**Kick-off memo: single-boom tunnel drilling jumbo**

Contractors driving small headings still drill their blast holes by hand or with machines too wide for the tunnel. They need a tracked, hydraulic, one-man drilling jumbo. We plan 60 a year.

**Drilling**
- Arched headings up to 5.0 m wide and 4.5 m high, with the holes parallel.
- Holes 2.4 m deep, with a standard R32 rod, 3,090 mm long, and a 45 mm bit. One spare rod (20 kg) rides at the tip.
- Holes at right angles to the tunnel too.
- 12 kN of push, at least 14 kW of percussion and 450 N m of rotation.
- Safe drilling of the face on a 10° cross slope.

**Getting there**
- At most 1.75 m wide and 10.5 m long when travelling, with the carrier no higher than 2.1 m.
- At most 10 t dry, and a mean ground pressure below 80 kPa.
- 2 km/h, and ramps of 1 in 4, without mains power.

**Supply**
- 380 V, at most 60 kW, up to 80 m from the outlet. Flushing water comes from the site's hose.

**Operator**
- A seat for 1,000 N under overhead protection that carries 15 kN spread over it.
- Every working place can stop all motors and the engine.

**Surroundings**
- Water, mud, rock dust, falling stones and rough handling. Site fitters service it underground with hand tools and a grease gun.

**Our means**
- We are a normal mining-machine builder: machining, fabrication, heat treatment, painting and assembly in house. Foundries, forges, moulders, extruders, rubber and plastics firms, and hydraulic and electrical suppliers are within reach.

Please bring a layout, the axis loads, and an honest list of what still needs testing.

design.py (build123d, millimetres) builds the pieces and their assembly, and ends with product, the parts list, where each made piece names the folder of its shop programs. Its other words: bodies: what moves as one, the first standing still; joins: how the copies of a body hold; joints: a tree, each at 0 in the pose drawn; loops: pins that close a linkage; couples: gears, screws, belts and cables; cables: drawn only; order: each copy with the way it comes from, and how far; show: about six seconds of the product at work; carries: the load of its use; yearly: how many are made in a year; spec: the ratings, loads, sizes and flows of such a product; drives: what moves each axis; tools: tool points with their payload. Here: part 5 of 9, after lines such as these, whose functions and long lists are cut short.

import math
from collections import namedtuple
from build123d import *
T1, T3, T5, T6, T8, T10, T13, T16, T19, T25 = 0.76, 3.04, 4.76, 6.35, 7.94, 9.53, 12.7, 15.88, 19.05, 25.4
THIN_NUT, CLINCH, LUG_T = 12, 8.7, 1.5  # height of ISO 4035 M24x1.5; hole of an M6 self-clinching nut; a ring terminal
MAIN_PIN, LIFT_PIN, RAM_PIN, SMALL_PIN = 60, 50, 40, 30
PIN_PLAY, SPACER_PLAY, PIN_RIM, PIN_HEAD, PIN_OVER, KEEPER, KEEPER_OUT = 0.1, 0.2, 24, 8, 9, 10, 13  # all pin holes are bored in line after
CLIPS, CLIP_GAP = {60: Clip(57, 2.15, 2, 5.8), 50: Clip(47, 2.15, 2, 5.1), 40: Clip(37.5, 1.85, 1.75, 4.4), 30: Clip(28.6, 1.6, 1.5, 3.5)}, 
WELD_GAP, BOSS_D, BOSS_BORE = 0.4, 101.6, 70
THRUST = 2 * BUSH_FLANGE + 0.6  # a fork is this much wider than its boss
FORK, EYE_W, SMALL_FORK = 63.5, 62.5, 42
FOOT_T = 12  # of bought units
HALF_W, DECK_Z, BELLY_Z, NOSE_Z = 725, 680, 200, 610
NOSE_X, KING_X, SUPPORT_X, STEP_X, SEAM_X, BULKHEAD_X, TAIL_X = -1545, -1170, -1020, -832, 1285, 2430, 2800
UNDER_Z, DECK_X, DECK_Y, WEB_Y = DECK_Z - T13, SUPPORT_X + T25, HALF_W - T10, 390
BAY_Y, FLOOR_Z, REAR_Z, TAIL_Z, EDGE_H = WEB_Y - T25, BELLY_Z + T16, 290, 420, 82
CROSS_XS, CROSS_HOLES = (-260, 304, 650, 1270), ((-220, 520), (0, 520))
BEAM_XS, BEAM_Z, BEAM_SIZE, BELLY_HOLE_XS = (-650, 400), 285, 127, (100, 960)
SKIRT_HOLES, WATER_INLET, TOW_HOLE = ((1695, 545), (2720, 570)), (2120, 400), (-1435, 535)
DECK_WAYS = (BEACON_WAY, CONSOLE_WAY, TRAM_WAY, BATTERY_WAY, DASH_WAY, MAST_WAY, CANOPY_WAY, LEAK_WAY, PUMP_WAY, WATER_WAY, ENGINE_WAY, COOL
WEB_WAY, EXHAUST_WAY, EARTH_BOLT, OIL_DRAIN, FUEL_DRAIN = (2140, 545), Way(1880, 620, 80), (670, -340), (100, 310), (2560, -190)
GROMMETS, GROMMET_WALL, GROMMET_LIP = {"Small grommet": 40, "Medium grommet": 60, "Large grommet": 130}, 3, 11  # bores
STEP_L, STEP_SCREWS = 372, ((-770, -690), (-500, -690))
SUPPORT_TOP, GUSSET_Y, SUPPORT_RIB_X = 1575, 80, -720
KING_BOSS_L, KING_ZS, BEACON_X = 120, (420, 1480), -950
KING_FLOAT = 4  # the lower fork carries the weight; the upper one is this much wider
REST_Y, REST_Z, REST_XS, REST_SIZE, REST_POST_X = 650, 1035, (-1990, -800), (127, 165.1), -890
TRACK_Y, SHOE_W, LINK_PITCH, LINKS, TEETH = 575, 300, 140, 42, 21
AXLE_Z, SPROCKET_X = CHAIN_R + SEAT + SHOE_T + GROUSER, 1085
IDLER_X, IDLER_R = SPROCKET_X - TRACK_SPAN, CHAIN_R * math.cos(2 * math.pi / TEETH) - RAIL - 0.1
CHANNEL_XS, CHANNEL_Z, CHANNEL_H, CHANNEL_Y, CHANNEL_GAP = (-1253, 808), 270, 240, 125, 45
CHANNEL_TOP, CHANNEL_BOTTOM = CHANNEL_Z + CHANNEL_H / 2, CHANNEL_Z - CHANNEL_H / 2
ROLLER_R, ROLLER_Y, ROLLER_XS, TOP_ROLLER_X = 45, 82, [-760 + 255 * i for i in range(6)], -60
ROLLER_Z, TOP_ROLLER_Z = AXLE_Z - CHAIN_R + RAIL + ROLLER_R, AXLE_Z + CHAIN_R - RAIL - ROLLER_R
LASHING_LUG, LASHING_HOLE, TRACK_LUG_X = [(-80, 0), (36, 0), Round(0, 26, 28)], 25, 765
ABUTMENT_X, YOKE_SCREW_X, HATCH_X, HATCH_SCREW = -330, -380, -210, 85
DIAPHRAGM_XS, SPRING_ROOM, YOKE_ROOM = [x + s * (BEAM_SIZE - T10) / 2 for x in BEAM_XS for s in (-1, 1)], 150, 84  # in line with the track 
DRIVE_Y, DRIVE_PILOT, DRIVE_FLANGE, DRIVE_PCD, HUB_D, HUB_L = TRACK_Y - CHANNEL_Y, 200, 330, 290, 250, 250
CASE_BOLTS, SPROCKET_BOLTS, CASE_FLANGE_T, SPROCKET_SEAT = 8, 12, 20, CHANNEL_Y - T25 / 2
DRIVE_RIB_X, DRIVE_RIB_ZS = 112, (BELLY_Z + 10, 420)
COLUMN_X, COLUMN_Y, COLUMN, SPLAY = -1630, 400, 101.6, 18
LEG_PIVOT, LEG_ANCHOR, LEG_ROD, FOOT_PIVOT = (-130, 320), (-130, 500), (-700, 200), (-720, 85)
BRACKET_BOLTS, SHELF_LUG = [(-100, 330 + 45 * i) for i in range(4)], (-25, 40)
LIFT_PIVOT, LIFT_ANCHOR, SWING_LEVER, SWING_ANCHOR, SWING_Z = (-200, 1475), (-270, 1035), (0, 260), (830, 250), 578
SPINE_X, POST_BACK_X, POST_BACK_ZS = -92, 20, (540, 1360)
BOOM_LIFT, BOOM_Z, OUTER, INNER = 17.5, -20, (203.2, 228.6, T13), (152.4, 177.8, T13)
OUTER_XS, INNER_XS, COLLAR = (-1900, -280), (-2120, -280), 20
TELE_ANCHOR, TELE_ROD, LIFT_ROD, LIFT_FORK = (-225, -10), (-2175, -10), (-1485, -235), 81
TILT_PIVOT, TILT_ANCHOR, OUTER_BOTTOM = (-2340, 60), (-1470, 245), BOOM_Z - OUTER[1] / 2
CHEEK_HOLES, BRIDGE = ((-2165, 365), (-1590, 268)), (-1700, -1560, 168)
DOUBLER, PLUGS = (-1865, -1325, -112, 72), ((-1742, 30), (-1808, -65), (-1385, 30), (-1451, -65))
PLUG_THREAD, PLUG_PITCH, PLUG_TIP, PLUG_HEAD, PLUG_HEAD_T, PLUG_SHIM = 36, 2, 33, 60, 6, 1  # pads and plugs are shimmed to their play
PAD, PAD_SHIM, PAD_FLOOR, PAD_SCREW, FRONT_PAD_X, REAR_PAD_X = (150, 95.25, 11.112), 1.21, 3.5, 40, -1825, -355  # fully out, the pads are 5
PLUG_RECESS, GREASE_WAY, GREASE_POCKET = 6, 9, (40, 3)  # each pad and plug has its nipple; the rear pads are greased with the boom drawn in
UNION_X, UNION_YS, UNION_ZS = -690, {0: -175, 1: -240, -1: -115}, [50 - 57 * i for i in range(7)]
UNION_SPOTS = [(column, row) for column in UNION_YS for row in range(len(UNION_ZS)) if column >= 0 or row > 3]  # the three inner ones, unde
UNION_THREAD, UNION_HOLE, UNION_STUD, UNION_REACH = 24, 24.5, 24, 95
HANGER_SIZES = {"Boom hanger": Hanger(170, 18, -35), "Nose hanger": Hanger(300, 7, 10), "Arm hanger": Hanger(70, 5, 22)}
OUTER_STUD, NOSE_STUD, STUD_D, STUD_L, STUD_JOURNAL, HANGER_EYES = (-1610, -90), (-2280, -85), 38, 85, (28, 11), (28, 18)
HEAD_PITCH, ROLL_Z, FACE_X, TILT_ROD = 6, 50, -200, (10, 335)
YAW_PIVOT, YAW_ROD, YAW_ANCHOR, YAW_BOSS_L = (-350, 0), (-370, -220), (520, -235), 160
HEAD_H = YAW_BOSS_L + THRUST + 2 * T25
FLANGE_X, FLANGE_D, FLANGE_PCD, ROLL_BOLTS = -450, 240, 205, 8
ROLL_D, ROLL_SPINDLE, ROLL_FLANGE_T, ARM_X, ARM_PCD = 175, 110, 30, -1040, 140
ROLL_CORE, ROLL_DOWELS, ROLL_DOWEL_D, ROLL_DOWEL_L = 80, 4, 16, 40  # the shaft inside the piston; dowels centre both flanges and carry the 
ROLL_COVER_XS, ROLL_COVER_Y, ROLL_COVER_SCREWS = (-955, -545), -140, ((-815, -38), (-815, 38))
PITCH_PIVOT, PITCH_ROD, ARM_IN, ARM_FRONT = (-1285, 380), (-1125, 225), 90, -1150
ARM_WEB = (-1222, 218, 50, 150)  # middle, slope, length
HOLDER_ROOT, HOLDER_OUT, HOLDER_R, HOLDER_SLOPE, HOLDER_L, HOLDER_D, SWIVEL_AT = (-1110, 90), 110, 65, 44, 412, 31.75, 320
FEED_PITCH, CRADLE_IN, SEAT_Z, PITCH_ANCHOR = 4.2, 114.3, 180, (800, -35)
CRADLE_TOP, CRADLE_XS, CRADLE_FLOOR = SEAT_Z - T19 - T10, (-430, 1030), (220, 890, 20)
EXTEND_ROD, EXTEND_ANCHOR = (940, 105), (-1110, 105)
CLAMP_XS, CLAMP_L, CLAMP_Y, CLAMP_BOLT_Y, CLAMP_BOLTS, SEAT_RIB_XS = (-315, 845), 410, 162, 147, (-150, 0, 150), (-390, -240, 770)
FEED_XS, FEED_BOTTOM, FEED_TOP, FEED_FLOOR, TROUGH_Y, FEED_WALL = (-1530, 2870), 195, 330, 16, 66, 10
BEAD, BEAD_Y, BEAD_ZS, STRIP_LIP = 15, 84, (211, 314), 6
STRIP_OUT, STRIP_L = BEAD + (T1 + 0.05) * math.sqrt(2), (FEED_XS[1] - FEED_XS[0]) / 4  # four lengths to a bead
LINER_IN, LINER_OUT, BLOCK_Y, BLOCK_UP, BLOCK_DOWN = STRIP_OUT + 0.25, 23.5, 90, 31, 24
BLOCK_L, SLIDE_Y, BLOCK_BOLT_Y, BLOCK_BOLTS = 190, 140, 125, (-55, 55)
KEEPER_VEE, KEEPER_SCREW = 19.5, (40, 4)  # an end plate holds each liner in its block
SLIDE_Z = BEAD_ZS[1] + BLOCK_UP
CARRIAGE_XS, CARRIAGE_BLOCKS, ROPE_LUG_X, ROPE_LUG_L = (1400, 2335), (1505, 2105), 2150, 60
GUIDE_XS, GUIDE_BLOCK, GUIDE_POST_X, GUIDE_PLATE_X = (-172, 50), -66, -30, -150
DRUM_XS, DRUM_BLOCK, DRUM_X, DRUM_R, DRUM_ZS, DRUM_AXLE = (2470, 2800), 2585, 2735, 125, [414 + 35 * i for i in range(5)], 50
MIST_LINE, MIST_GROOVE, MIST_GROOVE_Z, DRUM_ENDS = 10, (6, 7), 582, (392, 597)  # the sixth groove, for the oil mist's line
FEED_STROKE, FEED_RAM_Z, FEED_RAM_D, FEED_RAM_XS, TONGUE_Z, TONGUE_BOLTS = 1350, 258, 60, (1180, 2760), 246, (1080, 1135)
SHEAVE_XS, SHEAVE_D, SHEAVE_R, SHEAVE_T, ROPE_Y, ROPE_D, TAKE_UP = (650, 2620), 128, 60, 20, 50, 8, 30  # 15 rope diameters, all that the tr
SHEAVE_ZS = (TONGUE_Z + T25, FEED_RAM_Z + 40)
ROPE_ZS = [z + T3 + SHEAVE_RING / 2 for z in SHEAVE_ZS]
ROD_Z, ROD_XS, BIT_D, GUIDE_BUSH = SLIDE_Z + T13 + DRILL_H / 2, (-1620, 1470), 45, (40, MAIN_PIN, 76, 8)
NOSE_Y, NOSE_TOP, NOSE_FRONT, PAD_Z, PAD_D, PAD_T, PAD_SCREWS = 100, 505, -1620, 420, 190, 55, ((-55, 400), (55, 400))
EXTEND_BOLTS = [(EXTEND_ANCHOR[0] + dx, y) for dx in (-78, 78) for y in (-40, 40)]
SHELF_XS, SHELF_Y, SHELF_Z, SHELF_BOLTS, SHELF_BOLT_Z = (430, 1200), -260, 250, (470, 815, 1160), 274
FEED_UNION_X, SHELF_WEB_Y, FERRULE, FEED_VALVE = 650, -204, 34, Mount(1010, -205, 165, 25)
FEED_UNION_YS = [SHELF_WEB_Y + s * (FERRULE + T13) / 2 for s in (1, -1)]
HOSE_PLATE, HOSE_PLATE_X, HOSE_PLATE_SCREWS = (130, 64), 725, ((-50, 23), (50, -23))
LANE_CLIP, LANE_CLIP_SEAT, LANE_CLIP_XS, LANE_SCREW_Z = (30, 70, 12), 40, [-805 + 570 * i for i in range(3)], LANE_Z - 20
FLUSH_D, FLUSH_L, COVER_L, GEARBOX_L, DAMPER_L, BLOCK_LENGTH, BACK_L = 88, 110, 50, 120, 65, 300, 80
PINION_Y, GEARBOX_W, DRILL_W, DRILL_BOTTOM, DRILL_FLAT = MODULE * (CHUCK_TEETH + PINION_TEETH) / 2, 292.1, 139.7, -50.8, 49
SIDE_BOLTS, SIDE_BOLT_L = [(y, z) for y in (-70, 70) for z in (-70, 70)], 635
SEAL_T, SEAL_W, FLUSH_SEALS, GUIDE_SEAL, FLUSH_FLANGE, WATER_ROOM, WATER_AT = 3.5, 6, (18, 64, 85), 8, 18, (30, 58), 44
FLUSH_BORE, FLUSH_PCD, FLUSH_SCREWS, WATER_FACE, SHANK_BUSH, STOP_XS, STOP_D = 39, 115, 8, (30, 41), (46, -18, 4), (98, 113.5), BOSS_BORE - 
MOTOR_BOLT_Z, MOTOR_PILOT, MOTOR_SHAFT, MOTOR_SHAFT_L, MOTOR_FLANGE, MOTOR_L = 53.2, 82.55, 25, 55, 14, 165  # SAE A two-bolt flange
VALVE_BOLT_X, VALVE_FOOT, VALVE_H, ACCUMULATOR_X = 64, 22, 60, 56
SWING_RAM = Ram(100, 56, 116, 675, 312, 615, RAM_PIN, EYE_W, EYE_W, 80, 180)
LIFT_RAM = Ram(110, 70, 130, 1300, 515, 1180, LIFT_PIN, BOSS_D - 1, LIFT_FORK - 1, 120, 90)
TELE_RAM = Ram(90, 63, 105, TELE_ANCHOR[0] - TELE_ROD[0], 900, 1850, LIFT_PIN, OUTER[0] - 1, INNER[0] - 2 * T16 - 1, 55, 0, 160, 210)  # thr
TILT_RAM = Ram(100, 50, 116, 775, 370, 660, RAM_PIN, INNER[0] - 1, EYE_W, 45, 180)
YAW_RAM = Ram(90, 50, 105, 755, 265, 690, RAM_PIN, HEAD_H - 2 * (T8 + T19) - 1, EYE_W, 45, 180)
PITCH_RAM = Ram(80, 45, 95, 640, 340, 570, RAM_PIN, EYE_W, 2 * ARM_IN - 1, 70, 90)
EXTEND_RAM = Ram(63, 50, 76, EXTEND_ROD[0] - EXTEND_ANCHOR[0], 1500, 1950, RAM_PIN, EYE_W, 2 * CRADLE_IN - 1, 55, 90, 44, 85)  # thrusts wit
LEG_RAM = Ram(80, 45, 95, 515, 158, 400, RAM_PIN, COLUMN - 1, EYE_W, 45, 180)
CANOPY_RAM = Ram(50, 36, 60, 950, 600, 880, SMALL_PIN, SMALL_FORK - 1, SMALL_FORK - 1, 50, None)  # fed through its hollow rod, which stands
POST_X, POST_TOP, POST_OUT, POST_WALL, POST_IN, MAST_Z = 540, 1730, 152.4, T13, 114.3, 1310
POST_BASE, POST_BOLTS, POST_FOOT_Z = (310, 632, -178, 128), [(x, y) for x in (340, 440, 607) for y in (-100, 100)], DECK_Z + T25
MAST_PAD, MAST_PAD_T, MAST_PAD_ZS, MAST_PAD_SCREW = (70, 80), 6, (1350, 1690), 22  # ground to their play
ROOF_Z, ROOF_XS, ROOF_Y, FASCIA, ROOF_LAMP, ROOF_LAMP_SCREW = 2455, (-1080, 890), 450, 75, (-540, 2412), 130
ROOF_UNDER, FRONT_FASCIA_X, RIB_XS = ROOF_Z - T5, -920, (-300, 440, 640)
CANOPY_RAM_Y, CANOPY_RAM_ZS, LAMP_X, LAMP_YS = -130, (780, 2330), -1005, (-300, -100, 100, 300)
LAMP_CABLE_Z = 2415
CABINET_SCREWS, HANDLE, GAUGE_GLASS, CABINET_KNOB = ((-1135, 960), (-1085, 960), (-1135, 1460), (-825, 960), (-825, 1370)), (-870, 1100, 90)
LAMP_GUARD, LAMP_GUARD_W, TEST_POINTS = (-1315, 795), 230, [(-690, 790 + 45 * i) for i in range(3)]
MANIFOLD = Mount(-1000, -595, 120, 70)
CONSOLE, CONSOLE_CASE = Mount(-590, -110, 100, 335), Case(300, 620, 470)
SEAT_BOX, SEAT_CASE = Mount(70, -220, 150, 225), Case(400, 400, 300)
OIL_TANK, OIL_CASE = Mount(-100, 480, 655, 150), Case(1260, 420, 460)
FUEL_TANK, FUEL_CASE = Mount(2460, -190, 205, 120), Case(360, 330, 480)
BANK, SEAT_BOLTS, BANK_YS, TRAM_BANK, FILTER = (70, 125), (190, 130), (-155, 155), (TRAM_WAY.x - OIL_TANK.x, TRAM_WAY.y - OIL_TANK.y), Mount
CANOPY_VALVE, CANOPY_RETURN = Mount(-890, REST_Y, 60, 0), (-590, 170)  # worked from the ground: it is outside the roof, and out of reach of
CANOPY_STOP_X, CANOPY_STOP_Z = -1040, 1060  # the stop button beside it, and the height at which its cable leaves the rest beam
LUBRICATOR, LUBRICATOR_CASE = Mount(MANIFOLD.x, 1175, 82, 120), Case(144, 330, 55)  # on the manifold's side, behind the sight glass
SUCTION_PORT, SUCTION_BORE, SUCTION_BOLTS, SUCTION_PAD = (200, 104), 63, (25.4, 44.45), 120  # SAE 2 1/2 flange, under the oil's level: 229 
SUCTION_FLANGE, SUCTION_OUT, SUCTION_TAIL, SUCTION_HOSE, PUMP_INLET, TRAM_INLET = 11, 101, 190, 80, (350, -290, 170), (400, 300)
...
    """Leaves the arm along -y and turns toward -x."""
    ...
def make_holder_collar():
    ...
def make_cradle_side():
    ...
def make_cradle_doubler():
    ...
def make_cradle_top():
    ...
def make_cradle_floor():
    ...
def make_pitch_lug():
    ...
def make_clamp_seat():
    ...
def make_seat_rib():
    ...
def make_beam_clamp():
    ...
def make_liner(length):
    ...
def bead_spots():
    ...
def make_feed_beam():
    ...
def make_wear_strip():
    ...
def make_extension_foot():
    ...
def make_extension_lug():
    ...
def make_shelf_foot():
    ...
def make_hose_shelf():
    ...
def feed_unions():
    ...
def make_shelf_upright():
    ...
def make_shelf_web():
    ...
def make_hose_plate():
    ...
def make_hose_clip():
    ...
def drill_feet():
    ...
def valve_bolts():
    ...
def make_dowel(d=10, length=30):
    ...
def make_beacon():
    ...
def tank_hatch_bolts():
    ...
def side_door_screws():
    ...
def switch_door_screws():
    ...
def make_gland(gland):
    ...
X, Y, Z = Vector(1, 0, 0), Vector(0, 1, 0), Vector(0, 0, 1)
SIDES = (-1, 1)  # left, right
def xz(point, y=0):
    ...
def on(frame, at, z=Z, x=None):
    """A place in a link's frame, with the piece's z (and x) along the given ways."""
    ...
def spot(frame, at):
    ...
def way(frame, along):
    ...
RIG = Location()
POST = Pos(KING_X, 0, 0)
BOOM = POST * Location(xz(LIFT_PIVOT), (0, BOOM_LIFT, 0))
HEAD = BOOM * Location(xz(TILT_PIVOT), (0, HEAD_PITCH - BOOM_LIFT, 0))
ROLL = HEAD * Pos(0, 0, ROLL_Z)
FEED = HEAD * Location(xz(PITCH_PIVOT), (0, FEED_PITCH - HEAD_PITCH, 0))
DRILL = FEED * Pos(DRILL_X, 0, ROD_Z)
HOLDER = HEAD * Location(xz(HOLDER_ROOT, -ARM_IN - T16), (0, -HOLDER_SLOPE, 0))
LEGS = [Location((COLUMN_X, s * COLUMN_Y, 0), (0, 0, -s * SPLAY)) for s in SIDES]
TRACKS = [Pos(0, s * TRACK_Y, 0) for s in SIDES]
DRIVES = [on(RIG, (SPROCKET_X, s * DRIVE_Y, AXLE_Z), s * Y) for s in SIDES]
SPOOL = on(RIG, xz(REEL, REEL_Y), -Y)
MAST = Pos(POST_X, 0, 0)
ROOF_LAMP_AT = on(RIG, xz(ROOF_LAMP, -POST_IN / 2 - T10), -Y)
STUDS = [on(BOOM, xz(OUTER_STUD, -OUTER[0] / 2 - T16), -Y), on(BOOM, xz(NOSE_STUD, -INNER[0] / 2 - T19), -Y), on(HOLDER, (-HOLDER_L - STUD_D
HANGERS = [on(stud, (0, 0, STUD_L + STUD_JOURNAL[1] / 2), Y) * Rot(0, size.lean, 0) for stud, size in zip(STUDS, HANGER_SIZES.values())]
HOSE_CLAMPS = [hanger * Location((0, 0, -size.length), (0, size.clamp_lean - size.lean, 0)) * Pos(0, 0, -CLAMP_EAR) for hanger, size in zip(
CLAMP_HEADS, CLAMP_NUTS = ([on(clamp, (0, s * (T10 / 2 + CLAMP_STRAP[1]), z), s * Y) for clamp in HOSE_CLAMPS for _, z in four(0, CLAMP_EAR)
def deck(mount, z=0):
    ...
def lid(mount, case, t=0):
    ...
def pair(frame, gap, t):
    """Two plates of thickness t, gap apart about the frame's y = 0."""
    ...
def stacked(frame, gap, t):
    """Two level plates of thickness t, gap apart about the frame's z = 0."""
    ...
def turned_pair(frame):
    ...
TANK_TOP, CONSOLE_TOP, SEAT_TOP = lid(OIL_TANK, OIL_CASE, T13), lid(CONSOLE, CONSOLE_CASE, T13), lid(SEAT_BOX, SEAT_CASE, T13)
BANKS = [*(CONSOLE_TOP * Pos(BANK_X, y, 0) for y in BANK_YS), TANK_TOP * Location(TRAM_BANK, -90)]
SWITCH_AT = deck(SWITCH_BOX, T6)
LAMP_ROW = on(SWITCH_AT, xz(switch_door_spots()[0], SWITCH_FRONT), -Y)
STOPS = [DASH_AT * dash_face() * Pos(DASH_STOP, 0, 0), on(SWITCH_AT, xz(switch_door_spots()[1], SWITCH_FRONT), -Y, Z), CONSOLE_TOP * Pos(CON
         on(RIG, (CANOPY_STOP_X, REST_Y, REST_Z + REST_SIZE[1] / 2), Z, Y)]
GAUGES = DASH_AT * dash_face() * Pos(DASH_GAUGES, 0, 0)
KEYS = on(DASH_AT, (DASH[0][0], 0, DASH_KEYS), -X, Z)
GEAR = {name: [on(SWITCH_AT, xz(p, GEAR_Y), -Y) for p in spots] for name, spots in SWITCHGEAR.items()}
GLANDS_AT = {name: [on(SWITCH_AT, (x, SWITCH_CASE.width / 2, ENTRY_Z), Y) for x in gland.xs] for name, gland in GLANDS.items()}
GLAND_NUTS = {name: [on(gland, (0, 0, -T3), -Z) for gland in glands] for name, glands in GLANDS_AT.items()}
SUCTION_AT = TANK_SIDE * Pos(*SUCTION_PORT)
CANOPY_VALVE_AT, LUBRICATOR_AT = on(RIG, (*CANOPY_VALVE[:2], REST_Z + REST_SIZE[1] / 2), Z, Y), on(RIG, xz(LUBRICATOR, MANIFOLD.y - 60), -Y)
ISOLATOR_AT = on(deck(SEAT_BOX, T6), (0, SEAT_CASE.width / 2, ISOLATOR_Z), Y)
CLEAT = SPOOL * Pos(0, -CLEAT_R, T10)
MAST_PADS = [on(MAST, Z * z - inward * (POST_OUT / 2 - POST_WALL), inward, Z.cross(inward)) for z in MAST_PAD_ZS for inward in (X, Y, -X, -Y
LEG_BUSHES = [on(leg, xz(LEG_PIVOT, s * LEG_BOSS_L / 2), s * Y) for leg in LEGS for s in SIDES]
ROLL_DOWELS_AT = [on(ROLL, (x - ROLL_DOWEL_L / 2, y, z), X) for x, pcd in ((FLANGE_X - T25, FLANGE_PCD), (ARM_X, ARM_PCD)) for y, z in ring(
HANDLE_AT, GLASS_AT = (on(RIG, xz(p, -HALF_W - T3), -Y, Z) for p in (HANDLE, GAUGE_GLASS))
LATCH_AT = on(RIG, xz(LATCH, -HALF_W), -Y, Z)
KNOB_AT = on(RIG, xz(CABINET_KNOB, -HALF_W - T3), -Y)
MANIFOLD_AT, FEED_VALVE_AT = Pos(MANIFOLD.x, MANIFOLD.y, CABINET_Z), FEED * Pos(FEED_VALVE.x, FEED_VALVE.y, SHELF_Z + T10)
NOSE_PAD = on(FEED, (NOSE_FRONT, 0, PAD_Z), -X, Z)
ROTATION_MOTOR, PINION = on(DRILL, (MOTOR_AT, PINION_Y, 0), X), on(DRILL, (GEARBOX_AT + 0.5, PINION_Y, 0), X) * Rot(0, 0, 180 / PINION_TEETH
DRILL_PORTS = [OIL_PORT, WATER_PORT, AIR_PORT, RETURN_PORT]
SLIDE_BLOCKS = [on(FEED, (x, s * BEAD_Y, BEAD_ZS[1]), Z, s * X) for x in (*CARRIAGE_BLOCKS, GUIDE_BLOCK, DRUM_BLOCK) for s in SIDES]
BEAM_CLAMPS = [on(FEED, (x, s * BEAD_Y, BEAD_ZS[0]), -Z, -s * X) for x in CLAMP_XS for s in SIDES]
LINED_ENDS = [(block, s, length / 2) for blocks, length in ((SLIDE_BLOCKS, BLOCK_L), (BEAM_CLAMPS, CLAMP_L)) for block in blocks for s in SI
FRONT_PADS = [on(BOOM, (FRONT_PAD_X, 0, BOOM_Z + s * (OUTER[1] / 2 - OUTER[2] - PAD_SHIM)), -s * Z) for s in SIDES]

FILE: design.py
REAR_PADS = [on(BOOM, (REAR_PAD_X, 0, BOOM_Z + s * (INNER[1] / 2 + PAD_SHIM)), s * Z) for s in SIDES]
PAD_SHIMS = [pad * Pos(0, 0, -PAD_SHIM) for pad in FRONT_PADS + REAR_PADS]
PLUG_SEATS = [on(BOOM, xz(p, s * (OUTER[0] / 2 + T16)), s * Y) for s in SIDES for p in PLUGS]
MOTOR_NUTS = [on(RIG, (x, y, UNDER_Z), -Z) for x, y in feet(MOTOR)]
DRAINS = [on(RIG, (x, y, DECK_Z), -Z) for x, y in (OIL_DRAIN, FUEL_DRAIN)]
ROLLERS = [track * Pos(x, 0, z) for track in TRACKS for x, z in (*((x, ROLLER_Z) for x in ROLLER_XS), (TOP_ROLLER_X, TOP_ROLLER_Z))]
HATCHES = [on(RIG, (HATCH_X, s * (TRACK_Y + CHANNEL_Y), CHANNEL_Z), s * Y) for s in SIDES]
LASHING_LUGS = [*(Pos(TRACK_LUG_X, s * (TRACK_Y + ROLLER_Y + T13 / 2), CHANNEL_TOP) for s in SIDES), *(Location((COLUMN_X + SHELF_LUG[0], s * (COLUMN_Y + SHELF_LUG[1]), NOSE_Z), (0, 0, 180)) for s in SIDES)]
TEST_POINTS_AT = [on(RIG, (STEP_X, y, z), X) for y, z in TEST_POINTS]
BOOM_UNIONS = [on(BOOM, (UNION_X + T10 / 2, UNION_YS[column], UNION_ZS[row]), X) for column, row in UNION_SPOTS]
FEED_UNIONS = [on(FEED, (FEED_UNION_X + T10 / 2, y, z), X, Z) for y, z in feed_unions()]
HOSE_PLATES = [on(FEED, (HOSE_PLATE_X, FEED_UNION_YS[1] - FERRULE / 2, z), -Y) for z in DRUM_ZS[1::2]]
MIST_GLAND = on(FEED, (FEED_UNION_X + T10 / 2, FEED_UNION_YS[1], MIST_GROOVE_Z), X)
LAMP_GLAND = on(RIG, (FRONT_FASCIA_X + T5, 0, LAMP_CABLE_Z), X)  # for the work lamps' cable
STOP_GLAND = on(RIG, (CANOPY_STOP_X, REST_Y - REST_SIZE[0] / 2, CANOPY_STOP_Z), -Y)  # for the cable of the roof lever's stop button
FUEL_UNION = lid(FUEL_TANK, FUEL_CASE, T13) * Pos(*FUEL_PORT)
TANK_UNIONS = [FUEL_UNION, TANK_TOP * Pos(*CANOPY_RETURN), on(RIG, xz(WATER_INLET, -DECK_Y), Y)]
UNION_NUTS = [on(union, (0, 0, -T10), -Z) for union in (*BOOM_UNIONS, *FEED_UNIONS, TANK_UNIONS[-1])]
TERMINALS = [on(FEED, (ROPE_LUG_X + s * ROPE_LUG_L / 2, -ROPE_Y, z), s * X) for s, z in zip(SIDES, ROPE_ZS)]
TENSIONERS = [on(FEED, (x + s * TAKE_UP, ROPE_Y, z), s * X) for s, x, z in zip(SIDES, FEED_XS[::-1], ROPE_ZS)]
INNER_NUTS, OUTER_NUTS = ([on(place, (0, 0, -TAKE_UP - t), s * Z) for place in TENSIONERS] for s, t in ((1, 0), (-1, T19)))
GUIDE_BUSHES = [on(FEED, (x, 0, ROD_Z), X) for x in (FEED_XS[0], GUIDE_PLATE_X + T19 / 2)]
SHEAVE_POSTS = [FEED * Pos(x, 0, z) for x, z in zip(SHEAVE_XS, SHEAVE_ZS)]
SHEAVES = [post * Pos(0, 0, T3) for post in SHEAVE_POSTS]

# Each cylinder: its sizes, its base pin, its rod pin, and the way that the pins lie.
RAMS = {
    "swing": (SWING_RAM, spot(POST, (*SWING_ANCHOR, SWING_Z)), spot(POST, (*SWING_LEVER, SWING_Z)), Z),
    "lift": (LIFT_RAM, spot(POST, xz(LIFT_ANCHOR)), spot(BOOM, xz(LIFT_ROD)), Y),
    "telescope": (TELE_RAM, spot(BOOM, xz(TELE_ANCHOR)), spot(BOOM, xz(TELE_ROD)), Y),
    "tilt": (TILT_RAM, spot(BOOM, xz(TILT_ANCHOR)), spot(HEAD, xz(TILT_ROD)), Y),
    "head swing": (YAW_RAM, spot(ROLL, YAW_ANCHOR), spot(ROLL, YAW_ROD), way(HEAD, Z)),
    "pitch": (PITCH_RAM, spot(FEED, xz(PITCH_ANCHOR)), spot(HEAD, xz(PITCH_ROD)), Y),
    "extension": (EXTEND_RAM, spot(FEED, xz(EXTEND_ANCHOR)), spot(FEED, xz(EXTEND_ROD)), Y),
    "canopy": (CANOPY_RAM, *(Vector(POST_X, CANOPY_RAM_Y, z) for z in CANOPY_RAM_ZS[::-1]), Y),
    **{f"{hand} leg": (LEG_RAM, spot(leg, xz(LEG_ANCHOR)), spot(leg, xz(LEG_ROD)), way(leg, Y)) for hand, leg in zip(("left", "right"), LEGS)},
}


def ram_at(name, end=0):
    """The place of a cylinder's barrel (end 0) or rod (end 1)."""
    _, base, tip, axis = RAMS[name]
    return Plane((base, tip)[end], x_dir=tip - base, z_dir=(tip - base).cross(axis)).location


# Each boss: its length and its places. A bush is pressed into each end.
BOSSES = {
    "King boss": (KING_BOSS_L, [POST * Pos(0, 0, z) for z in KING_ZS]),
    "Lift boss": (OUTER[0] - THRUST, [on(BOOM, (0, 0, 0), Y)]),
    "Tilt boss": (INNER[0] - THRUST, [on(HEAD, (0, 0, 0), Y)]),
    "Knuckle boss": (YAW_BOSS_L, [on(ROLL, YAW_PIVOT)]),
    "Pitch boss": (2 * CRADLE_IN - THRUST, [on(FEED, (0, 0, 0), Y)]),
}
BUSHES = [(f"{name}-{i}", on(place, (0, 0, s * length / 2), s * Z)) for name, (length, places) in BOSSES.items() for i, place in enumerate(places, 1) for s in SIDES]

# Each pin: its diameter, its grip, and its middles, with z toward the flange and x toward the keeper bolt.
PINS = {
    "King pin": (MAIN_PIN, KING_BOSS_L + THRUST + KING_FLOAT + 2 * T25, [on(POST, (0, 0, KING_ZS[0] + KING_FLOAT / 2), -Z, -X), on(POST, (0, 0, KING_ZS[1]), Z, -X)]),
    "Lift pin": (MAIN_PIN, OUTER[0] + 2 * T19, [on(BOOM, (0, 0, 0), -Y, Z)]),
    "Tilt pin": (MAIN_PIN, INNER[0] + 2 * T19, [on(BOOM, xz(TILT_PIVOT), Y, Z)]),
    "Knuckle pin": (MAIN_PIN, HEAD_H, [on(ROLL, YAW_PIVOT)]),
    "Pitch pin": (MAIN_PIN, 2 * CRADLE_IN + 4 * T13, [on(FEED, (0, 0, 0), -Y)]),
    "Lift base pin": (LIFT_PIN, BOSS_D + 2 * T25, [on(POST, xz(LIFT_ANCHOR), -Y)]),
    "Lift eye pin": (LIFT_PIN, LIFT_FORK + 2 * T19, [on(BOOM, xz(LIFT_ROD), Y, Z)]),
    "Fork pin": (RAM_PIN, FORK + 2 * T19, [on(POST, (*SWING_ANCHOR, SWING_Z), -Z, Y), on(POST, (*SWING_LEVER, SWING_Z), Z, -Y), on(HEAD, xz(TILT_ROD), -Y, -Z), on(ROLL, YAW_ROD, Z, Y), on(FEED, xz(PITCH_ANCHOR), -Y)]),
    "Leg pin": (RAM_PIN, COLUMN + 2 * T13, [on(leg, xz(p), s * Y, keeper) for s, leg in zip(SIDES, LEGS) for p, keeper in ((LEG_PIVOT, Z), (LEG_ANCHOR, -Z))]),
    "Short pin": (RAM_PIN, FORK + 2 * T13, [*(on(leg, xz(p), s * Y) for s, leg in zip(SIDES, LEGS) for p in (LEG_ROD, FOOT_PIVOT)), on(FEED, xz(EXTEND_ANCHOR), -Y, Z)]),
    "Telescope pin": (LIFT_PIN, OUTER[0] + 2 * T19, [on(BOOM, xz(TELE_ANCHOR), Y, -X)]),
    "Telescope rod pin": (LIFT_PIN, INNER[0] + 2 * T19, [on(BOOM, xz(TELE_ROD), Y, -X)]),
    "Nose pin": (RAM_PIN, INNER[0] + 2 * T19, [on(BOOM, xz(TILT_ANCHOR), Y, -X)]),
    "Guard pin": (RAM_PIN, HEAD_H, [on(ROLL, YAW_ANCHOR, Z, -X)]),
    "Arm pin": (RAM_PIN, 2 * (ARM_IN + T16), [on(HEAD, xz(PITCH_ROD), Y, -Z)]),
    "Cradle pin": (RAM_PIN, 2 * (CRADLE_IN + T13), [on(FEED, xz(EXTEND_ROD), Y, -X)]),
    "Canopy pin": (SMALL_PIN, SMALL_FORK + 2 * T13, [on(MAST, (0, CANOPY_RAM_Y, z), -Y, -s * Z) for s, z in zip(SIDES, CANOPY_RAM_ZS)]),
}
PIN_HEADS = [(f"{name}-{i}", d, place * Pos(0, 0, grip / 2 + PIN_HEAD)) for name, (d, grip, places) in PINS.items() for i, place in enumerate(places, 1)]
NIPPLES = [*(place for _, _, place in PIN_HEADS), *(seat * Pos(0, 0, PLUG_SHIM - PLUG_RECESS) for seat in PLUG_SEATS),
           *(on(BOOM, (x, 0, BOOM_Z + s * OUTER[1] / 2), s * Z) for x in (FRONT_PAD_X, REAR_PAD_X) for s in SIDES)]
CLIP_NAMES = {MAIN_PIN: "Main pin clip", LIFT_PIN: "Lift pin clip", RAM_PIN: "Ram pin clip", SMALL_PIN: "Small pin clip"}
PIN_CLIPS = {size: [(f"{name}-{i}", on(place, (0, 0, -grip / 2 - CLIP_GAP))) for name, (d, grip, places) in PINS.items() if d == size for i, place in enumerate(places, 1)] for size in CLIP_NAMES}


def over(frame, spots, z):
    """Screws that stand at height z on a frame's xy plane."""
    return [frame * Pos(u, v, z) for u, v in spots]


def footed(frame, mount, t=FOOT_T):
    return over(frame, four(mount.dx, mount.dy), t)


# Each screw: its standard, thread, length and places. All are of class 10.9, and go in with thread locker, which also seals those in a tank's lid.
HEX, CAP, BUTTON = "ISO4017", "ISO4762", "ISO7380"
SCREWS = {
    "Keeper bolt": (HEX, KEEPER, 20, [place * Pos(d / 2 + KEEPER_OUT, 0, 0) for _, d, place in PIN_HEADS]),
    "Roller bolt": (HEX, 16, 35, [on(roller, (0, s * (ROLLER_Y + T13), 0), s * Y) for roller in ROLLERS for s in SIDES]),
    "Drive bolt": (HEX, 16, 45, [p for drive in DRIVES for p in over(drive, ring(DRIVE_PCD, CASE_BOLTS), CASE_FLANGE_T)]),
    "Bracket bolt": (HEX, 16, 35, [on(RIG, (NOSE_X - T13, s * (COLUMN_Y + y), z), -X) for s in SIDES for y, z in BRACKET_BOLTS]),
    "Sprocket bolt": (HEX, 16, 45, [p for drive in DRIVES for p in over(drive, ring(DRIVE_PCD, SPROCKET_BOLTS), SPROCKET_SEAT + T25)]),
    "Yoke bolt": (HEX, 12, 30, [track * Pos(YOKE_SCREW_X, 0, CHANNEL_TOP + T10) for track in TRACKS]),
    "Hatch bolt": (HEX, 8, 16, [p for hatch in HATCHES for p in over(hatch, four(HATCH_SCREW, 0), T6)]),
    "Step bolt": (HEX, 8, 16, over(RIG, STEP_SCREWS, DECK_Z + T3)),
    "Earth bolt": (HEX, 8, 16, over(RIG, [EARTH_BOLT], DECK_Z + LUG_T)),
    "Motor bolt": (HEX, 16, 60, footed(deck(MOTOR), MOTOR, MOTOR_FOOT)),
    "Unit bolt": (HEX, 12, 25, [p for mount in (ENGINE, COMPRESSOR, COOLER, BOOSTER, *BATTERIES) for p in footed(deck(mount), mount)]),
    "Case bolt": (HEX, 12, 20, [p for mount in (OIL_TANK, FUEL_TANK, CONSOLE, SEAT_BOX, SWITCH_BOX) for p in footed(deck(mount), mount, T6)]),
    "Lid bolt": (HEX, 12, 25, [*(p for bank in BANKS for p in over(bank, four(*BANK), FOOT_T)), *over(SEAT_TOP, four(*SEAT_BOLTS), FOOT_T), *over(TANK_TOP, feet(FILTER) + tank_hatch_bolts(), FOOT_T)]),
    "Manifold bolt": (HEX, 12, 25, footed(MANIFOLD_AT, MANIFOLD)),
    "Lubricator screw": (CAP, 8, 20, footed(LUBRICATOR_AT, LUBRICATOR, T6)),
    "Canopy valve bolt": (HEX, 8, 22, over(CANOPY_VALVE_AT, four(0, CANOPY_VALVE.dx), FOOT_T)),
    "Post bolt": (HEX, 20, 65, over(RIG, POST_BOLTS, POST_FOOT_Z)),
    "Mast pad screw": (CAP, 6, 18, [on(pad, (x, y, -POST_WALL), -Z) for pad in MAST_PADS for x, y in four(0, MAST_PAD_SCREW)]),
    "Suction bolt": (HEX, 12, 25, over(SUCTION_AT, four(*SUCTION_BOLTS), T19 + SUCTION_FLANGE)),
    "Cleat bolt": (HEX, 12, 30, [on(CLEAT, (x, y, -T10), -Z) for x, y in four(0, CLEAT_BOLT)]),
    "Switch screw": (CAP, 6, 12, over(ISOLATOR_AT, four(STOP_SCREW, 0), 4) + over(STOPS[2], four(0, STOP_SCREW), 4) + over(STOPS[3], four(0, STOP_SCREW), 4)),
    "Hood bolt": (HEX, 12, 20, over(RIG, HOOD_TABS, DECK_Z + T6)),
    "Rail bolt": (HEX, 12, 25, over(RIG, [(x - RAIL_BOLT, RAIL_Y) for x in RAIL_XS], DECK_Z + T13)),
    "Reel drive bolt": (HEX, 12, 30, over(SPOOL, ring(REEL_DRIVE_PCD, 6), REEL_Y - STAND_Y + FOOT_T)),
    "Reel bolt": (HEX, 12, 30, over(SPOOL, ring(REEL_PCD, 6), T10)),
    "Fairlead bolt": (HEX, 12, 25, [on(RIG, (FAIRLEAD_X + FAIRLEAD_OUT, FAIRLEAD_Y, z + T10 * (s > 0)), s * Z) for s, z in zip(SIDES, FAIRLEAD_ZS)]),
    "Cap screw": (CAP, 6, 12, over(SPOOL, ring(REEL_CAP_PCD, 3), T10 + REEL_W + T6 + T3)),
    "Gear screw": (CAP, 6, 10, [p for places in GEAR.values() for unit in places for p in over(unit, four(0, GEAR_SCREW), 4)]),
    "Instrument screw": (CAP, 6, 12, [*over(GAUGES, four(0, GAUGE_SCREW), 4), *over(KEYS, four(0, GAUGE_SCREW), 4), *(p for stop in STOPS[:2] for p in over(stop, four(0, STOP_SCREW), 4)), *over(LAMP_ROW, four(LAMP_SCREW, 0), 4)]),
    "Handle screw": (CAP, 6, 12, [*over(HANDLE_AT, four(HANDLE[2], 0), 4), *over(GLASS_AT, four(GAUGE_GLASS[2], 0), 4)]),
    "Roof lamp screw": (CAP, 6, 12, over(ROOF_LAMP_AT, four(ROOF_LAMP_SCREW, 0), 4)),
    "Switch door screw": (CAP, 6, 12, [on(SWITCH_AT, xz(p, SWITCH_FRONT), -Y) for p in switch_door_screws()]),
    "Cabinet screw": (CAP, 6, 12, [on(RIG, xz(p, -HALF_W - T3), -Y) for p in CABINET_SCREWS]),
    "Door screw": (CAP, 6, 12, [on(RIG, xz(p, HOOD_RIGHT + T3), Y) for p in side_door_screws()]),
    "Latch screw": (CAP, 6, 12, over(LATCH_AT, four(0, LATCH[2]), 4)),
    "Front pad bolt": (HEX, 8, 22, [on(pad, (x, y, -OUTER[2] - PAD_SHIM), -Z) for pad in FRONT_PADS for x, y in four(PAD_SCREW, 0)]),
    "Rear pad screw": (BUTTON, 8, 16, [p for pad in REAR_PADS for p in over(pad, four(PAD_SCREW, 0), PAD_FLOOR)]),
    "Roll flange screw": (CAP, 16, 50, [on(ROLL, (FLANGE_X - T25 - ROLL_FLANGE_T, y, z), -X) for y, z in ring(FLANGE_PCD, ROLL_BOLTS)]),
    "Arm screw": (CAP, 16, 50, [on(ROLL, (ARM_X - T25, y, z), -X) for y, z in ring(ARM_PCD, ROLL_BOLTS)]),
    "Roll cover bolt": (HEX, 10, 20, [on(ROLL, xz(p, ROLL_COVER_Y), -Y) for p in ROLL_COVER_SCREWS]),
    "Hanger bolt": (HEX, 10, 20, [stud * Pos(0, 0, STUD_L + STUD_JOURNAL[1] + T5) for stud in STUDS]),
    "Hose clamp bolt": (HEX, 12, 45, CLAMP_HEADS),
    "Clamp bolt": (HEX, 12, 45, [p for clamp in BEAM_CLAMPS for p in over(clamp, [(x, CLAMP_BOLT_Y - BEAD_Y) for x in CLAMP_BOLTS], BLOCK_UP + T19)]),
    "Liner bolt": (HEX, 8, 16, [on(block, (s * (end + T3), *KEEPER_SCREW), s * X) for block, s, end in LINED_ENDS]),
    "Slide bolt": (HEX, 12, 45, [p for slide in SLIDE_BLOCKS for p in over(slide, [(x, BLOCK_BOLT_Y - BEAD_Y) for x in BLOCK_BOLTS], BLOCK_UP + T13)]),
    "End plate screw": (CAP, 10, 40, [on(FEED, (x + s * T19, y, z), s * X) for s, x in zip(SIDES, FEED_XS) for y, z in bead_spots()]),
    "Extension foot bolt": (HEX, 12, 30, [on(FEED, (x, y, FEED_BOTTOM - T16), -Z) for x, y in EXTEND_BOLTS]),
    "Shelf screw": (CAP, 8, 20, [on(FEED, (x, -TROUGH_Y - FEED_WALL - T10, SHELF_BOLT_Z), -Y) for x in SHELF_BOLTS]),
    "Hose clip screw": (CAP, 6, 50, [on(FEED, (x, -TROUGH_Y - FEED_WALL - LANE_CLIP_SEAT, LANE_SCREW_Z), -Y) for x in LANE_CLIP_XS]),
    "Hose plate screw": (CAP, 6, 50, [p for plate in HOSE_PLATES for p in over(plate, HOSE_PLATE_SCREWS, T5)]),
    "Feed valve bolt": (HEX, 8, 22, footed(FEED_VALVE_AT, FEED_VALVE)),
    "Push bar bolt": (HEX, 16, 45, over(FEED, [(x, 0) for x in TONGUE_BOLTS], SHEAVE_ZS[0])),
    "Front sheave bolt": (HEX, 16, 80, over(SHEAVE_POSTS[0], [(0, 0)], SLIDE_Z - SHEAVE_ZS[1])),
    "Rear sheave bolt": (HEX, 16, 80, over(FEED, [(SHEAVE_XS[1], 0)], SLIDE_Z + T13)),
    "Guide post bolt": (HEX, 12, 110, over(FEED, [(GUIDE_POST_X, 0)], SLIDE_Z + T13)),
    "Drum axle bolt": (HEX, 16, 35, [on(FEED, (DRUM_X, 0, SLIDE_Z), -Z)]),
    "Drum bolt": (HEX, 12, 25, over(FEED, [(DRUM_X, 0)], DRUM_ENDS[1] + 0.3 + T6)),
    "Nose pad screw": (CAP, 10, 25, over(NOSE_PAD, [(z - PAD_Z, y) for y, z in PAD_SCREWS], 12)),
    "Drill foot bolt": (HEX, 16, 35, [on(FEED, (x, y, SLIDE_Z), -Z) for x, y in drill_feet()]),
    "Flushing head screw": (CAP, 10, 40, [on(DRILL, (FLUSH_L - FLUSH_FLANGE, y, z), -X) for y, z in ring(FLUSH_PCD, FLUSH_SCREWS)]),
    "Shuttle valve screw": (CAP, 10, 40, over(DRILL, valve_bolts(), DRILL_FLAT + VALVE_FOOT)),
    "Rotation motor screw": (CAP, 12, 30, over(ROTATION_MOTOR, four(0, MOTOR_BOLT_Z), MOTOR_FLANGE)),
}
# One line of the parts list holds all uses of the same screw.
SAME_SCREWS = {
    "Cap screw": ["Switch screw", "Roof lamp screw", "Instrument screw", "Door screw", "Switch door screw", "Cabinet screw", "Handle screw", "Latch screw"], "Hose plate screw": ["Hose clip screw"],
    "Shelf screw": ["Lubricator screw"], "End plate screw": ["Flushing head screw", "Shuttle valve screw"], "Roll flange screw": ["Arm screw"],
    "Hatch bolt": ["Step bolt", "Earth bolt", "Liner bolt"], "Front pad bolt": ["Feed valve bolt", "Canopy valve bolt"], "Keeper bolt": ["Roll cover bolt", "Hanger bolt"], "Case bolt": ["Hood bolt"],
    "Unit bolt": ["Lid bolt", "Manifold bolt", "Suction bolt", "Rail bolt", "Fairlead bolt", "Drum bolt"], "Reel bolt": ["Reel drive bolt", "Cleat bolt", "Yoke bolt", "Extension foot bolt"],
    "Clamp bolt": ["Slide bolt", "Hose clamp bolt"], "Roller bolt": ["Bracket bolt", "Drum axle bolt", "Drill foot bolt"], "Sprocket bolt": ["Drive bolt", "Push bar bolt"], "Rear sheave bolt": ["Front sheave bolt"],
}
LISTED_AS = {use: name for name, uses in SAME_SCREWS.items() for use in uses}
# So it is with other parts. Each further use: its line, and how many copies come before it there.
SAME_PARTS = {"Feed union": ("Boom union", len(BOOM_UNIONS)), "Tank union": ("Boom union", len(BOOM_UNIONS + FEED_UNIONS)), "Leak oil port": ("Drill port", len(DRILL_PORTS)), "Leak oil boss": ("Drain boss", len(DRAINS)),
              "Inlet plug": ("Drain plug", len(DRAINS)), "Mist gland": ("Small gland", len(GLANDS_AT["Small gland"])), "Chuck bush": ("Pivot bush", len(BUSHES)), "Guide clip": ("Main pin clip", len(PIN_CLIPS[MAIN_PIN])),
              "Hose clamp nut": ("Tensioner nut", len(OUTER_NUTS)), "Motor nut": ("Side bolt nut", len(SIDE_BOLTS)),
              "Lamp gland": ("Small gland", len(GLANDS_AT["Small gland"]) + 1), "Stop gland": ("Small gland", len(GLANDS_AT["Small gland"]) + 2), "Lamp gland nut": ("Small gland nut", len(GLAND_NUTS["Small gland"]))}
# Each self-clinching nut: its sheet, and its place behind that sheet. A row gives the screws that it takes, and what these clamp.
CLINCHES = [(sheet, on(screw, (0, 0, -clamped - T3), -Z)) for sheet, name, share, clamped in (
    ("Dash shell", "Instrument screw", slice(6), 4), ("Switch box door", "Instrument screw", slice(6, None), 4), ("Seat box rear half", "Switch screw", slice(2), 4), ("Cabinet outer wall", "Cabinet screw", slice(None), T3),
    ("Cabinet door", "Handle screw", slice(None), 4), ("Hood right wall", "Door screw", slice(None), T3), ("Hood door", "Latch screw", slice(None), 4)) for screw in SCREWS[name][3][share]]
CLINCHES.append(("Cabinet door", on(KNOB_AT, (0, 0, -T3), -Z)))


def each(piece, places):
    return [place * piece for place in places]


def bosses(name):
    return each(make_boss(BOSSES[name][0]), BOSSES[name][1])

def pins(name):
    d, grip, places = PINS[name]
    return each(make_pin(d, grip), [place * Pos(0, 0, grip / 2) for place in places])


def clips(d):
    return each(make_clip(d), [place for _, place in PIN_CLIPS[d]])


def glands(name):
    return each(make_gland(GLANDS[name]), GLANDS_AT[name])


def gland_nuts(name, *more):
    return each(make_nut(GLANDS[name].thread, GLANDS[name].nut, 6), [*GLAND_NUTS[name], *more])


def uses_of(name):
    return [name, *SAME_SCREWS.get(name, ())]


def screws(name):
    standard, d, length, _ = SCREWS[name]
    return each({HEX: make_hex_bolt, CAP: make_cap_screw, BUTTON: make_button_screw}[standard](d, length), [place for use in uses_of(name) for place in SCREWS[use][3]])


def ways_of(name):
    return [Pos(x, y, UNDER_Z) for x, y, d in DECK_WAYS if d == GROMMETS[name]]


def grommets(name):
    return each(make_grommet(GROMMETS[name], T13), ways_of(name))


def barrels(*names):
    return each(make_barrel(RAMS[names[0]][0]), [ram_at(name) for name in names])


def rods(*names):
    return each(make_ram_rod(RAMS[names[0]][0]), [ram_at(name, 1) for name in names])


LEG_SLOPE = math.degrees(math.atan2(LEG_PIVOT[1] - FOOT_PIVOT[1], LEG_PIVOT[0] - FOOT_PIVOT[0]))
SPOKE_ZS = (-SPOKE / 2, T10 + REEL_W + T6 + SPOKE / 2)

if __name__ == "__main__":
    assembly = Compound(children=[
        *each(make_frame_web(), pair(RIG, 2 * BAY_Y, T25)),  # Frame web
        Pos(NOSE_X + T19 / 2, 0, 0) * make_front_plate(),  # Front plate-1
        *each(make_fender(), pair(RIG, 2 * WEB_Y, T6)),  # Fender
        *each(make_tow_pad(), pair(Pos(xz(TOW_HOLE)), 2 * (WEB_Y + T6), T19)),  # Tow pad
        *each(make_cross_plate(), [Pos(x, 0, 0) for x in CROSS_XS]),  # Cross plate
        Pos(0, 0, BELLY_Z) * make_belly_plate(),  # Belly plate-1
        *each(make_track_beam(), [Pos(x, 0, BEAM_Z) for x in BEAM_XS]),  # Track beam
        Pos(SUPPORT_X + T25 / 2, 0, 0) * make_boom_support(),  # Boom support-1
        *each(make_support_gusset(), pair(RIG, 2 * GUSSET_Y, T19)),  # Support gusset
        *each(make_support_rib(), pair(RIG, 2 * GUSSET_Y, T19)),  # Support rib
        Pos(0, 0, SUPPORT_TOP) * make_support_cap(),  # Support cap-1
        Pos(BEACON_X, 0, SUPPORT_TOP + T13) * make_beacon(),  # Beacon-1
        *each(make_king_lug(), [p for z, more in zip(KING_ZS, (0, KING_FLOAT)) for p in stacked(POST * Pos(0, 0, z), KING_BOSS_L + THRUST + more, T25)]),  # King lug
        *each(make_swing_anchor_lug(), stacked(POST * Pos(*SWING_ANCHOR, SWING_Z), FORK, T19)),  # Swing anchor lug
        Pos(0, 0, UNDER_Z) * make_front_deck(),  # Front deck-1
        Pos(0, 0, UNDER_Z) * make_rear_deck(),  # Rear deck-1
        *grommets("Small grommet"),  # Small grommet
        *grommets("Medium grommet"),  # Medium grommet
        *grommets("Large grommet"),  # Large grommet
        *each(make_deck_edge(), pair(RIG, 2 * DECK_Y, T10)),  # Deck edge
        Pos((STEP_SCREWS[0][0] + STEP_SCREWS[1][0]) / 2, 0, 0) * make_step_plate(),  # Step plate-1
        *each(make_skirt(), pair(RIG, 2 * DECK_Y, T10)),  # Skirt
        Pos(BULKHEAD_X + T13 / 2, 0, 0) * make_rear_bulkhead(),  # Rear bulkhead-1
        Pos(TAIL_X - T25 / 2, 0, 0) * make_tail_plate(),  # Tail plate-1
        Pos(REST_XS[0], REST_Y, REST_Z) * make_rest_beam(),  # Rest beam-1
        *each(make_rest_cap(), [Pos(x + s * T6 / 2, REST_Y, REST_Z) for s, x in zip(SIDES, REST_XS)]),  # Rest cap
        Pos(REST_POST_X, REST_Y, DECK_Z) * make_rest_post(),  # Rest post-1

        *each(make_track_channel(), [track * Location((0, 0, CHANNEL_Z), (a, 0, 0)) for track in TRACKS for a in (180, 0)]),  # Track channel
        *each(make_track_top_plate(), [track * Pos(0, 0, CHANNEL_TOP) for track in TRACKS]),  # Track top plate
        *each(make_track_end_plate(), [track * Pos(CHANNEL_XS[1] + T10 / 2, 0, CHANNEL_Z) for track in TRACKS]),  # Track end plate
        *each(make_spring_abutment(), [track * Pos(ABUTMENT_X + T19 / 2, 0, CHANNEL_Z) for track in TRACKS]),  # Spring abutment
        *each(make_track_diaphragm(), [track * Pos(x, 0, CHANNEL_Z) for track in TRACKS for x in DIAPHRAGM_XS]),  # Track diaphragm
        *each(make_roller_guard(), [p for track in TRACKS for p in pair(track, 2 * ROLLER_Y, T13)]),  # Roller guard
        *each(make_lashing_lug(), LASHING_LUGS),  # Lashing lug
        *each(make_top_roller_lug(), [p for track in TRACKS for p in pair(track * Pos(TOP_ROLLER_X, 0, 0), 2 * ROLLER_Y, T13)]),  # Top roller lug
        *each(make_drive_plate(), pair(Pos(SPROCKET_X, 0, AXLE_Z), 2 * (DRIVE_Y - T19), T19)),  # Drive plate
        *each(make_drive_rib(), [on(RIG, (SPROCKET_X + dx * DRIVE_RIB_X, 0, 0), Z, s * X) for s in SIDES for dx in SIDES]),  # Drive rib
        *each(make_tensioner_hatch(), HATCHES),  # Tensioner hatch
        *each(make_travel_motor(), DRIVES),  # Travel motor
        *each(make_travel_hub(), DRIVES),  # Travel hub
        *each(make_sprocket(), [drive * Pos(0, 0, SPROCKET_SEAT) for drive in DRIVES]),  # Sprocket
        *each(make_idler_yoke(), [track * Pos(IDLER_X, 0, AXLE_Z) for track in TRACKS]),  # Idler yoke
        *each(make_idler(), [on(track, (IDLER_X, 0, AXLE_Z), Y) for track in TRACKS]),  # Idler
        *each(make_track_roller(), [on(roller, (0, 0, 0), Y) for roller in ROLLERS]),  # Track roller
        *each(make_track(), [track * Pos(SPROCKET_X, 0, AXLE_Z) for track in TRACKS]),  # Track chain

        *each(make_leg_shelf(), [Pos(COLUMN_X, s * COLUMN_Y, z) for s in SIDES for z in (BELLY_Z, NOSE_Z - T25)]),  # Leg shelf
        *each(make_leg_back_plate(), [on(RIG, (NOSE_X - T13 / 2, s * COLUMN_Y, 0), Z, s * X) for s in SIDES]),  # Leg back plate
        *each(make_leg_column(), LEGS),  # Leg column
        *each(make_leg_cheek(), [p for leg in LEGS for p in pair(leg, COLUMN, T13)]),  # Leg cheek
        *each(make_leg_side(), [p for leg in LEGS for p in pair(leg, FORK, T13)]),  # Leg side
        *each(make_leg_tube(), [leg * Location(xz(LEG_PIVOT), (0, 180 - LEG_SLOPE, 0)) for leg in LEGS]),  # Leg tube
        *each(make_leg_boss(), [on(leg, xz(LEG_PIVOT), Y) for leg in LEGS]),  # Leg boss
        *each(make_leg_bush(), LEG_BUSHES),  # Leg bush
        *each(make_foot_plate(), [leg * Pos(FOOT_PIVOT[0], 0, 0) for leg in LEGS]),  # Foot plate
        *each(make_foot_lug(), [p for leg in LEGS for p in pair(leg * Pos(FOOT_PIVOT[0], 0, 0), EYE_W - 2 * T13, T13)]),  # Foot lug
        *barrels("left leg", "right leg"),  # Leg barrel
        *rods("left leg", "right leg"),  # Leg rod

        *each(make_post_side(), pair(POST, BOSS_D, T25)),  # Post side
        POST * Pos(SPINE_X - T19 / 2 - 4, 0, 0) * make_post_spine(),  # Post spine-1
        POST * Pos(POST_BACK_X - T19 / 2, 0, 0) * make_post_back(),  # Post back-1
        *each(make_swing_lever(), stacked(POST * Pos(0, 0, SWING_Z), FORK, T19)),  # Swing lever
        *barrels("swing"),  # Swing barrel
        *rods("swing"),  # Swing rod
        BOOM * make_outer_tube(),  # Outer tube-1
        *each(make_root_cheek(), pair(BOOM, OUTER[0], T19)),  # Root cheek
        BOOM * Pos(OUTER_XS[0] + T19 / 2, 0, BOOM_Z) * make_boom_collar(),  # Boom collar-1
        *each(make_boom_doubler(), pair(BOOM, OUTER[0], T16)),  # Boom doubler
        *each(make_washer(37, 47, PLUG_SHIM), PLUG_SEATS),  # Plug shim
        *each(make_wear_plug(), [seat * Pos(0, 0, PLUG_SHIM) for seat in PLUG_SEATS]),  # Wear plug
        *each(make_lift_lug(), pair(BOOM, LIFT_FORK, T19)),  # Lift lug
        BOOM * Pos(UNION_X, 0, 0) * make_union_plate(),  # Union plate-1
        *each(make_hose_union(), BOOM_UNIONS + FEED_UNIONS + TANK_UNIONS),  # Boom union
        *each(make_nut(UNION_THREAD, high=THIN_NUT), UNION_NUTS),  # Union nut
        *each(make_hanger_stud(), STUDS),  # Hanger stud
        *each(make_hanger_washer(), [stud * Pos(0, 0, STUD_L + STUD_JOURNAL[1]) for stud in STUDS]),  # Hanger washer
        HANGERS[0] * make_hanger(HANGER_SIZES["Boom hanger"].length),  # Boom hanger-1
        HANGERS[1] * make_hanger(HANGER_SIZES["Nose hanger"].length),  # Nose hanger-1
        HANGERS[2] * make_hanger(HANGER_SIZES["Arm hanger"].length),  # Arm hanger-1
        *each(make_hose_clamp(), [half for clamp in HOSE_CLAMPS for half in turned_pair(clamp)]),  # Hose clamp
        *each(make_clamp_rubber(), HOSE_CLAMPS),  # Clamp rubber
        *barrels("lift"),  # Lift barrel
        *rods("lift"),  # Lift rod
        BOOM * make_inner_tube(),  # Inner tube-1
        *each(make_front_pad(), FRONT_PADS),  # Front pad
        *each(make_rear_pad(), REAR_PADS),  # Rear pad
        *each(make_pad_shim(), PAD_SHIMS),  # Pad shim
        *each(make_nose_cheek(), pair(BOOM, INNER[0], T19)),  # Nose cheek
        BOOM * Pos(0, 0, BRIDGE[2]) * make_nose_bridge(),  # Nose bridge-1
        *each(make_eye_pad(), [on(BOOM, xz(TELE_ROD, s * INNER[0] / 2), -s * Y) for s in SIDES]),  # Eye pad
        *barrels("telescope"),  # Telescope barrel
        *rods("telescope"),  # Telescope rod
        *barrels("tilt"),  # Tilt barrel
        *rods("tilt"),  # Tilt rod

        *each(make_head_lever(), pair(HEAD, FORK, T19)),  # Head lever
        HEAD * Pos(FACE_X + T25 / 2, 0, 0) * make_head_face(),  # Head face-1
        *each(make_head_lug(), stacked(ROLL, YAW_BOSS_L + THRUST, T25)),  # Head lug
        HEAD * make_cylinder_guard(),  # Cylinder guard-1
        *each(make_guard_pad(), stacked(ROLL * Pos(*YAW_ANCHOR), HEAD_H - 2 * (T8 + T19), T19)),  # Guard pad
        *barrels("head swing"),  # Head swing barrel
        *rods("head swing"),  # Head swing rod
        *each(make_knuckle_plate(), stacked(ROLL, FORK, T19)),  # Knuckle plate
        ROLL * Pos(FLANGE_X - T25 / 2, 0, 0) * make_knuckle_flange(),  # Knuckle flange-1
        ROLL * make_roll_shaft(),  # Roll shaft-1
        ROLL * make_roll_housing(),  # Roll housing-1
        *each(make_dowel(ROLL_DOWEL_D, ROLL_DOWEL_L), ROLL_DOWELS_AT),  # Roll dowel
        ROLL * make_roll_cover(),  # Roll cover-1
        ROLL * Pos(ARM_X - T25 / 2, 0, 0) * make_arm_face(),  # Arm face-1
        *each(make_arm_side(), pair(HEAD, 2 * ARM_IN, T16)),  # Arm side
        ROLL * make_arm_saddle(),  # Arm saddle-1
        HEAD * Location(xz(ARM_WEB), (0, ARM_WEB[2], 0)) * make_arm_web(),  # Arm web-1
        HOLDER * make_hose_holder(),  # Hose holder-1
        on(HOLDER, (-SWIVEL_AT, -HOLDER_OUT, 0), X) * make_holder_collar(),  # Holder collar-1
        *barrels("pitch"),  # Pitch barrel
        *rods("pitch"),  # Pitch rod

        *each(make_cradle_side(), pair(FEED, 2 * CRADLE_IN, T13)),  # Cradle side
        *each(make_cradle_doubler(), pair(FEED, 2 * (CRADLE_IN + T13), T13)),  # Cradle doubler
        FEED * Pos(0, 0, CRADLE_TOP) * make_cradle_top(),  # Cradle top-1
        FEED * Pos(0, 0, CRADLE_FLOOR[2]) * make_cradle_floor(),  # Cradle floor-1
        *each(make_pitch_lug(), pair(FEED, FORK, T19)),  # Pitch lug
        *each(make_clamp_seat(), [FEED * Pos(x, 0, SEAT_Z - T19) for x in CLAMP_XS]),  # Clamp seat
        *each(make_seat_rib(), [on(FEED, (x, 0, 0), Z, s * X) for s in SIDES for x in SEAT_RIB_XS]),  # Seat rib
        *each(make_beam_clamp(), BEAM_CLAMPS),  # Beam clamp
        *each(make_liner(CLAMP_L), BEAM_CLAMPS),  # Clamp liner
        *barrels("extension"),  # Extension barrel
        *rods("extension"),  # Extension rod

        FEED * make_feed_beam(),  # Feed beam-1
        *each(make_wear_strip(), [on(FEED, (FEED_XS[0] + i * STRIP_L, y, z), math.copysign(1, y) * Z) for i in range(4) for y, z in bead_spots()]),  # Wear strip
        FEED * Pos(0, 0, FEED_BOTTOM - T16) * make_extension_foot(),  # Extension foot-1
        *each(make_extension_lug(), pair(FEED, FORK, T13)),  # Extension lug
        FEED * Pos(0, -TROUGH_Y - FEED_WALL - T10 / 2, 0) * make_shelf_foot(),  # Shelf foot-1
        FEED * Pos(0, 0, SHELF_Z) * make_hose_shelf(),  # Hose shelf-1
        FEED * Pos(FEED_UNION_X, 0, 0) * make_shelf_upright(),  # Shelf upright-1
        FEED * Pos(0, SHELF_WEB_Y, 0) * make_shelf_web(),  # Shelf web-1
        *each(make_hose_plate(), HOSE_PLATES),  # Hose plate
        *each(make_hose_clip(), [FEED * Pos(x, 0, 0) for x in LANE_CLIP_XS]),  # Hose clip
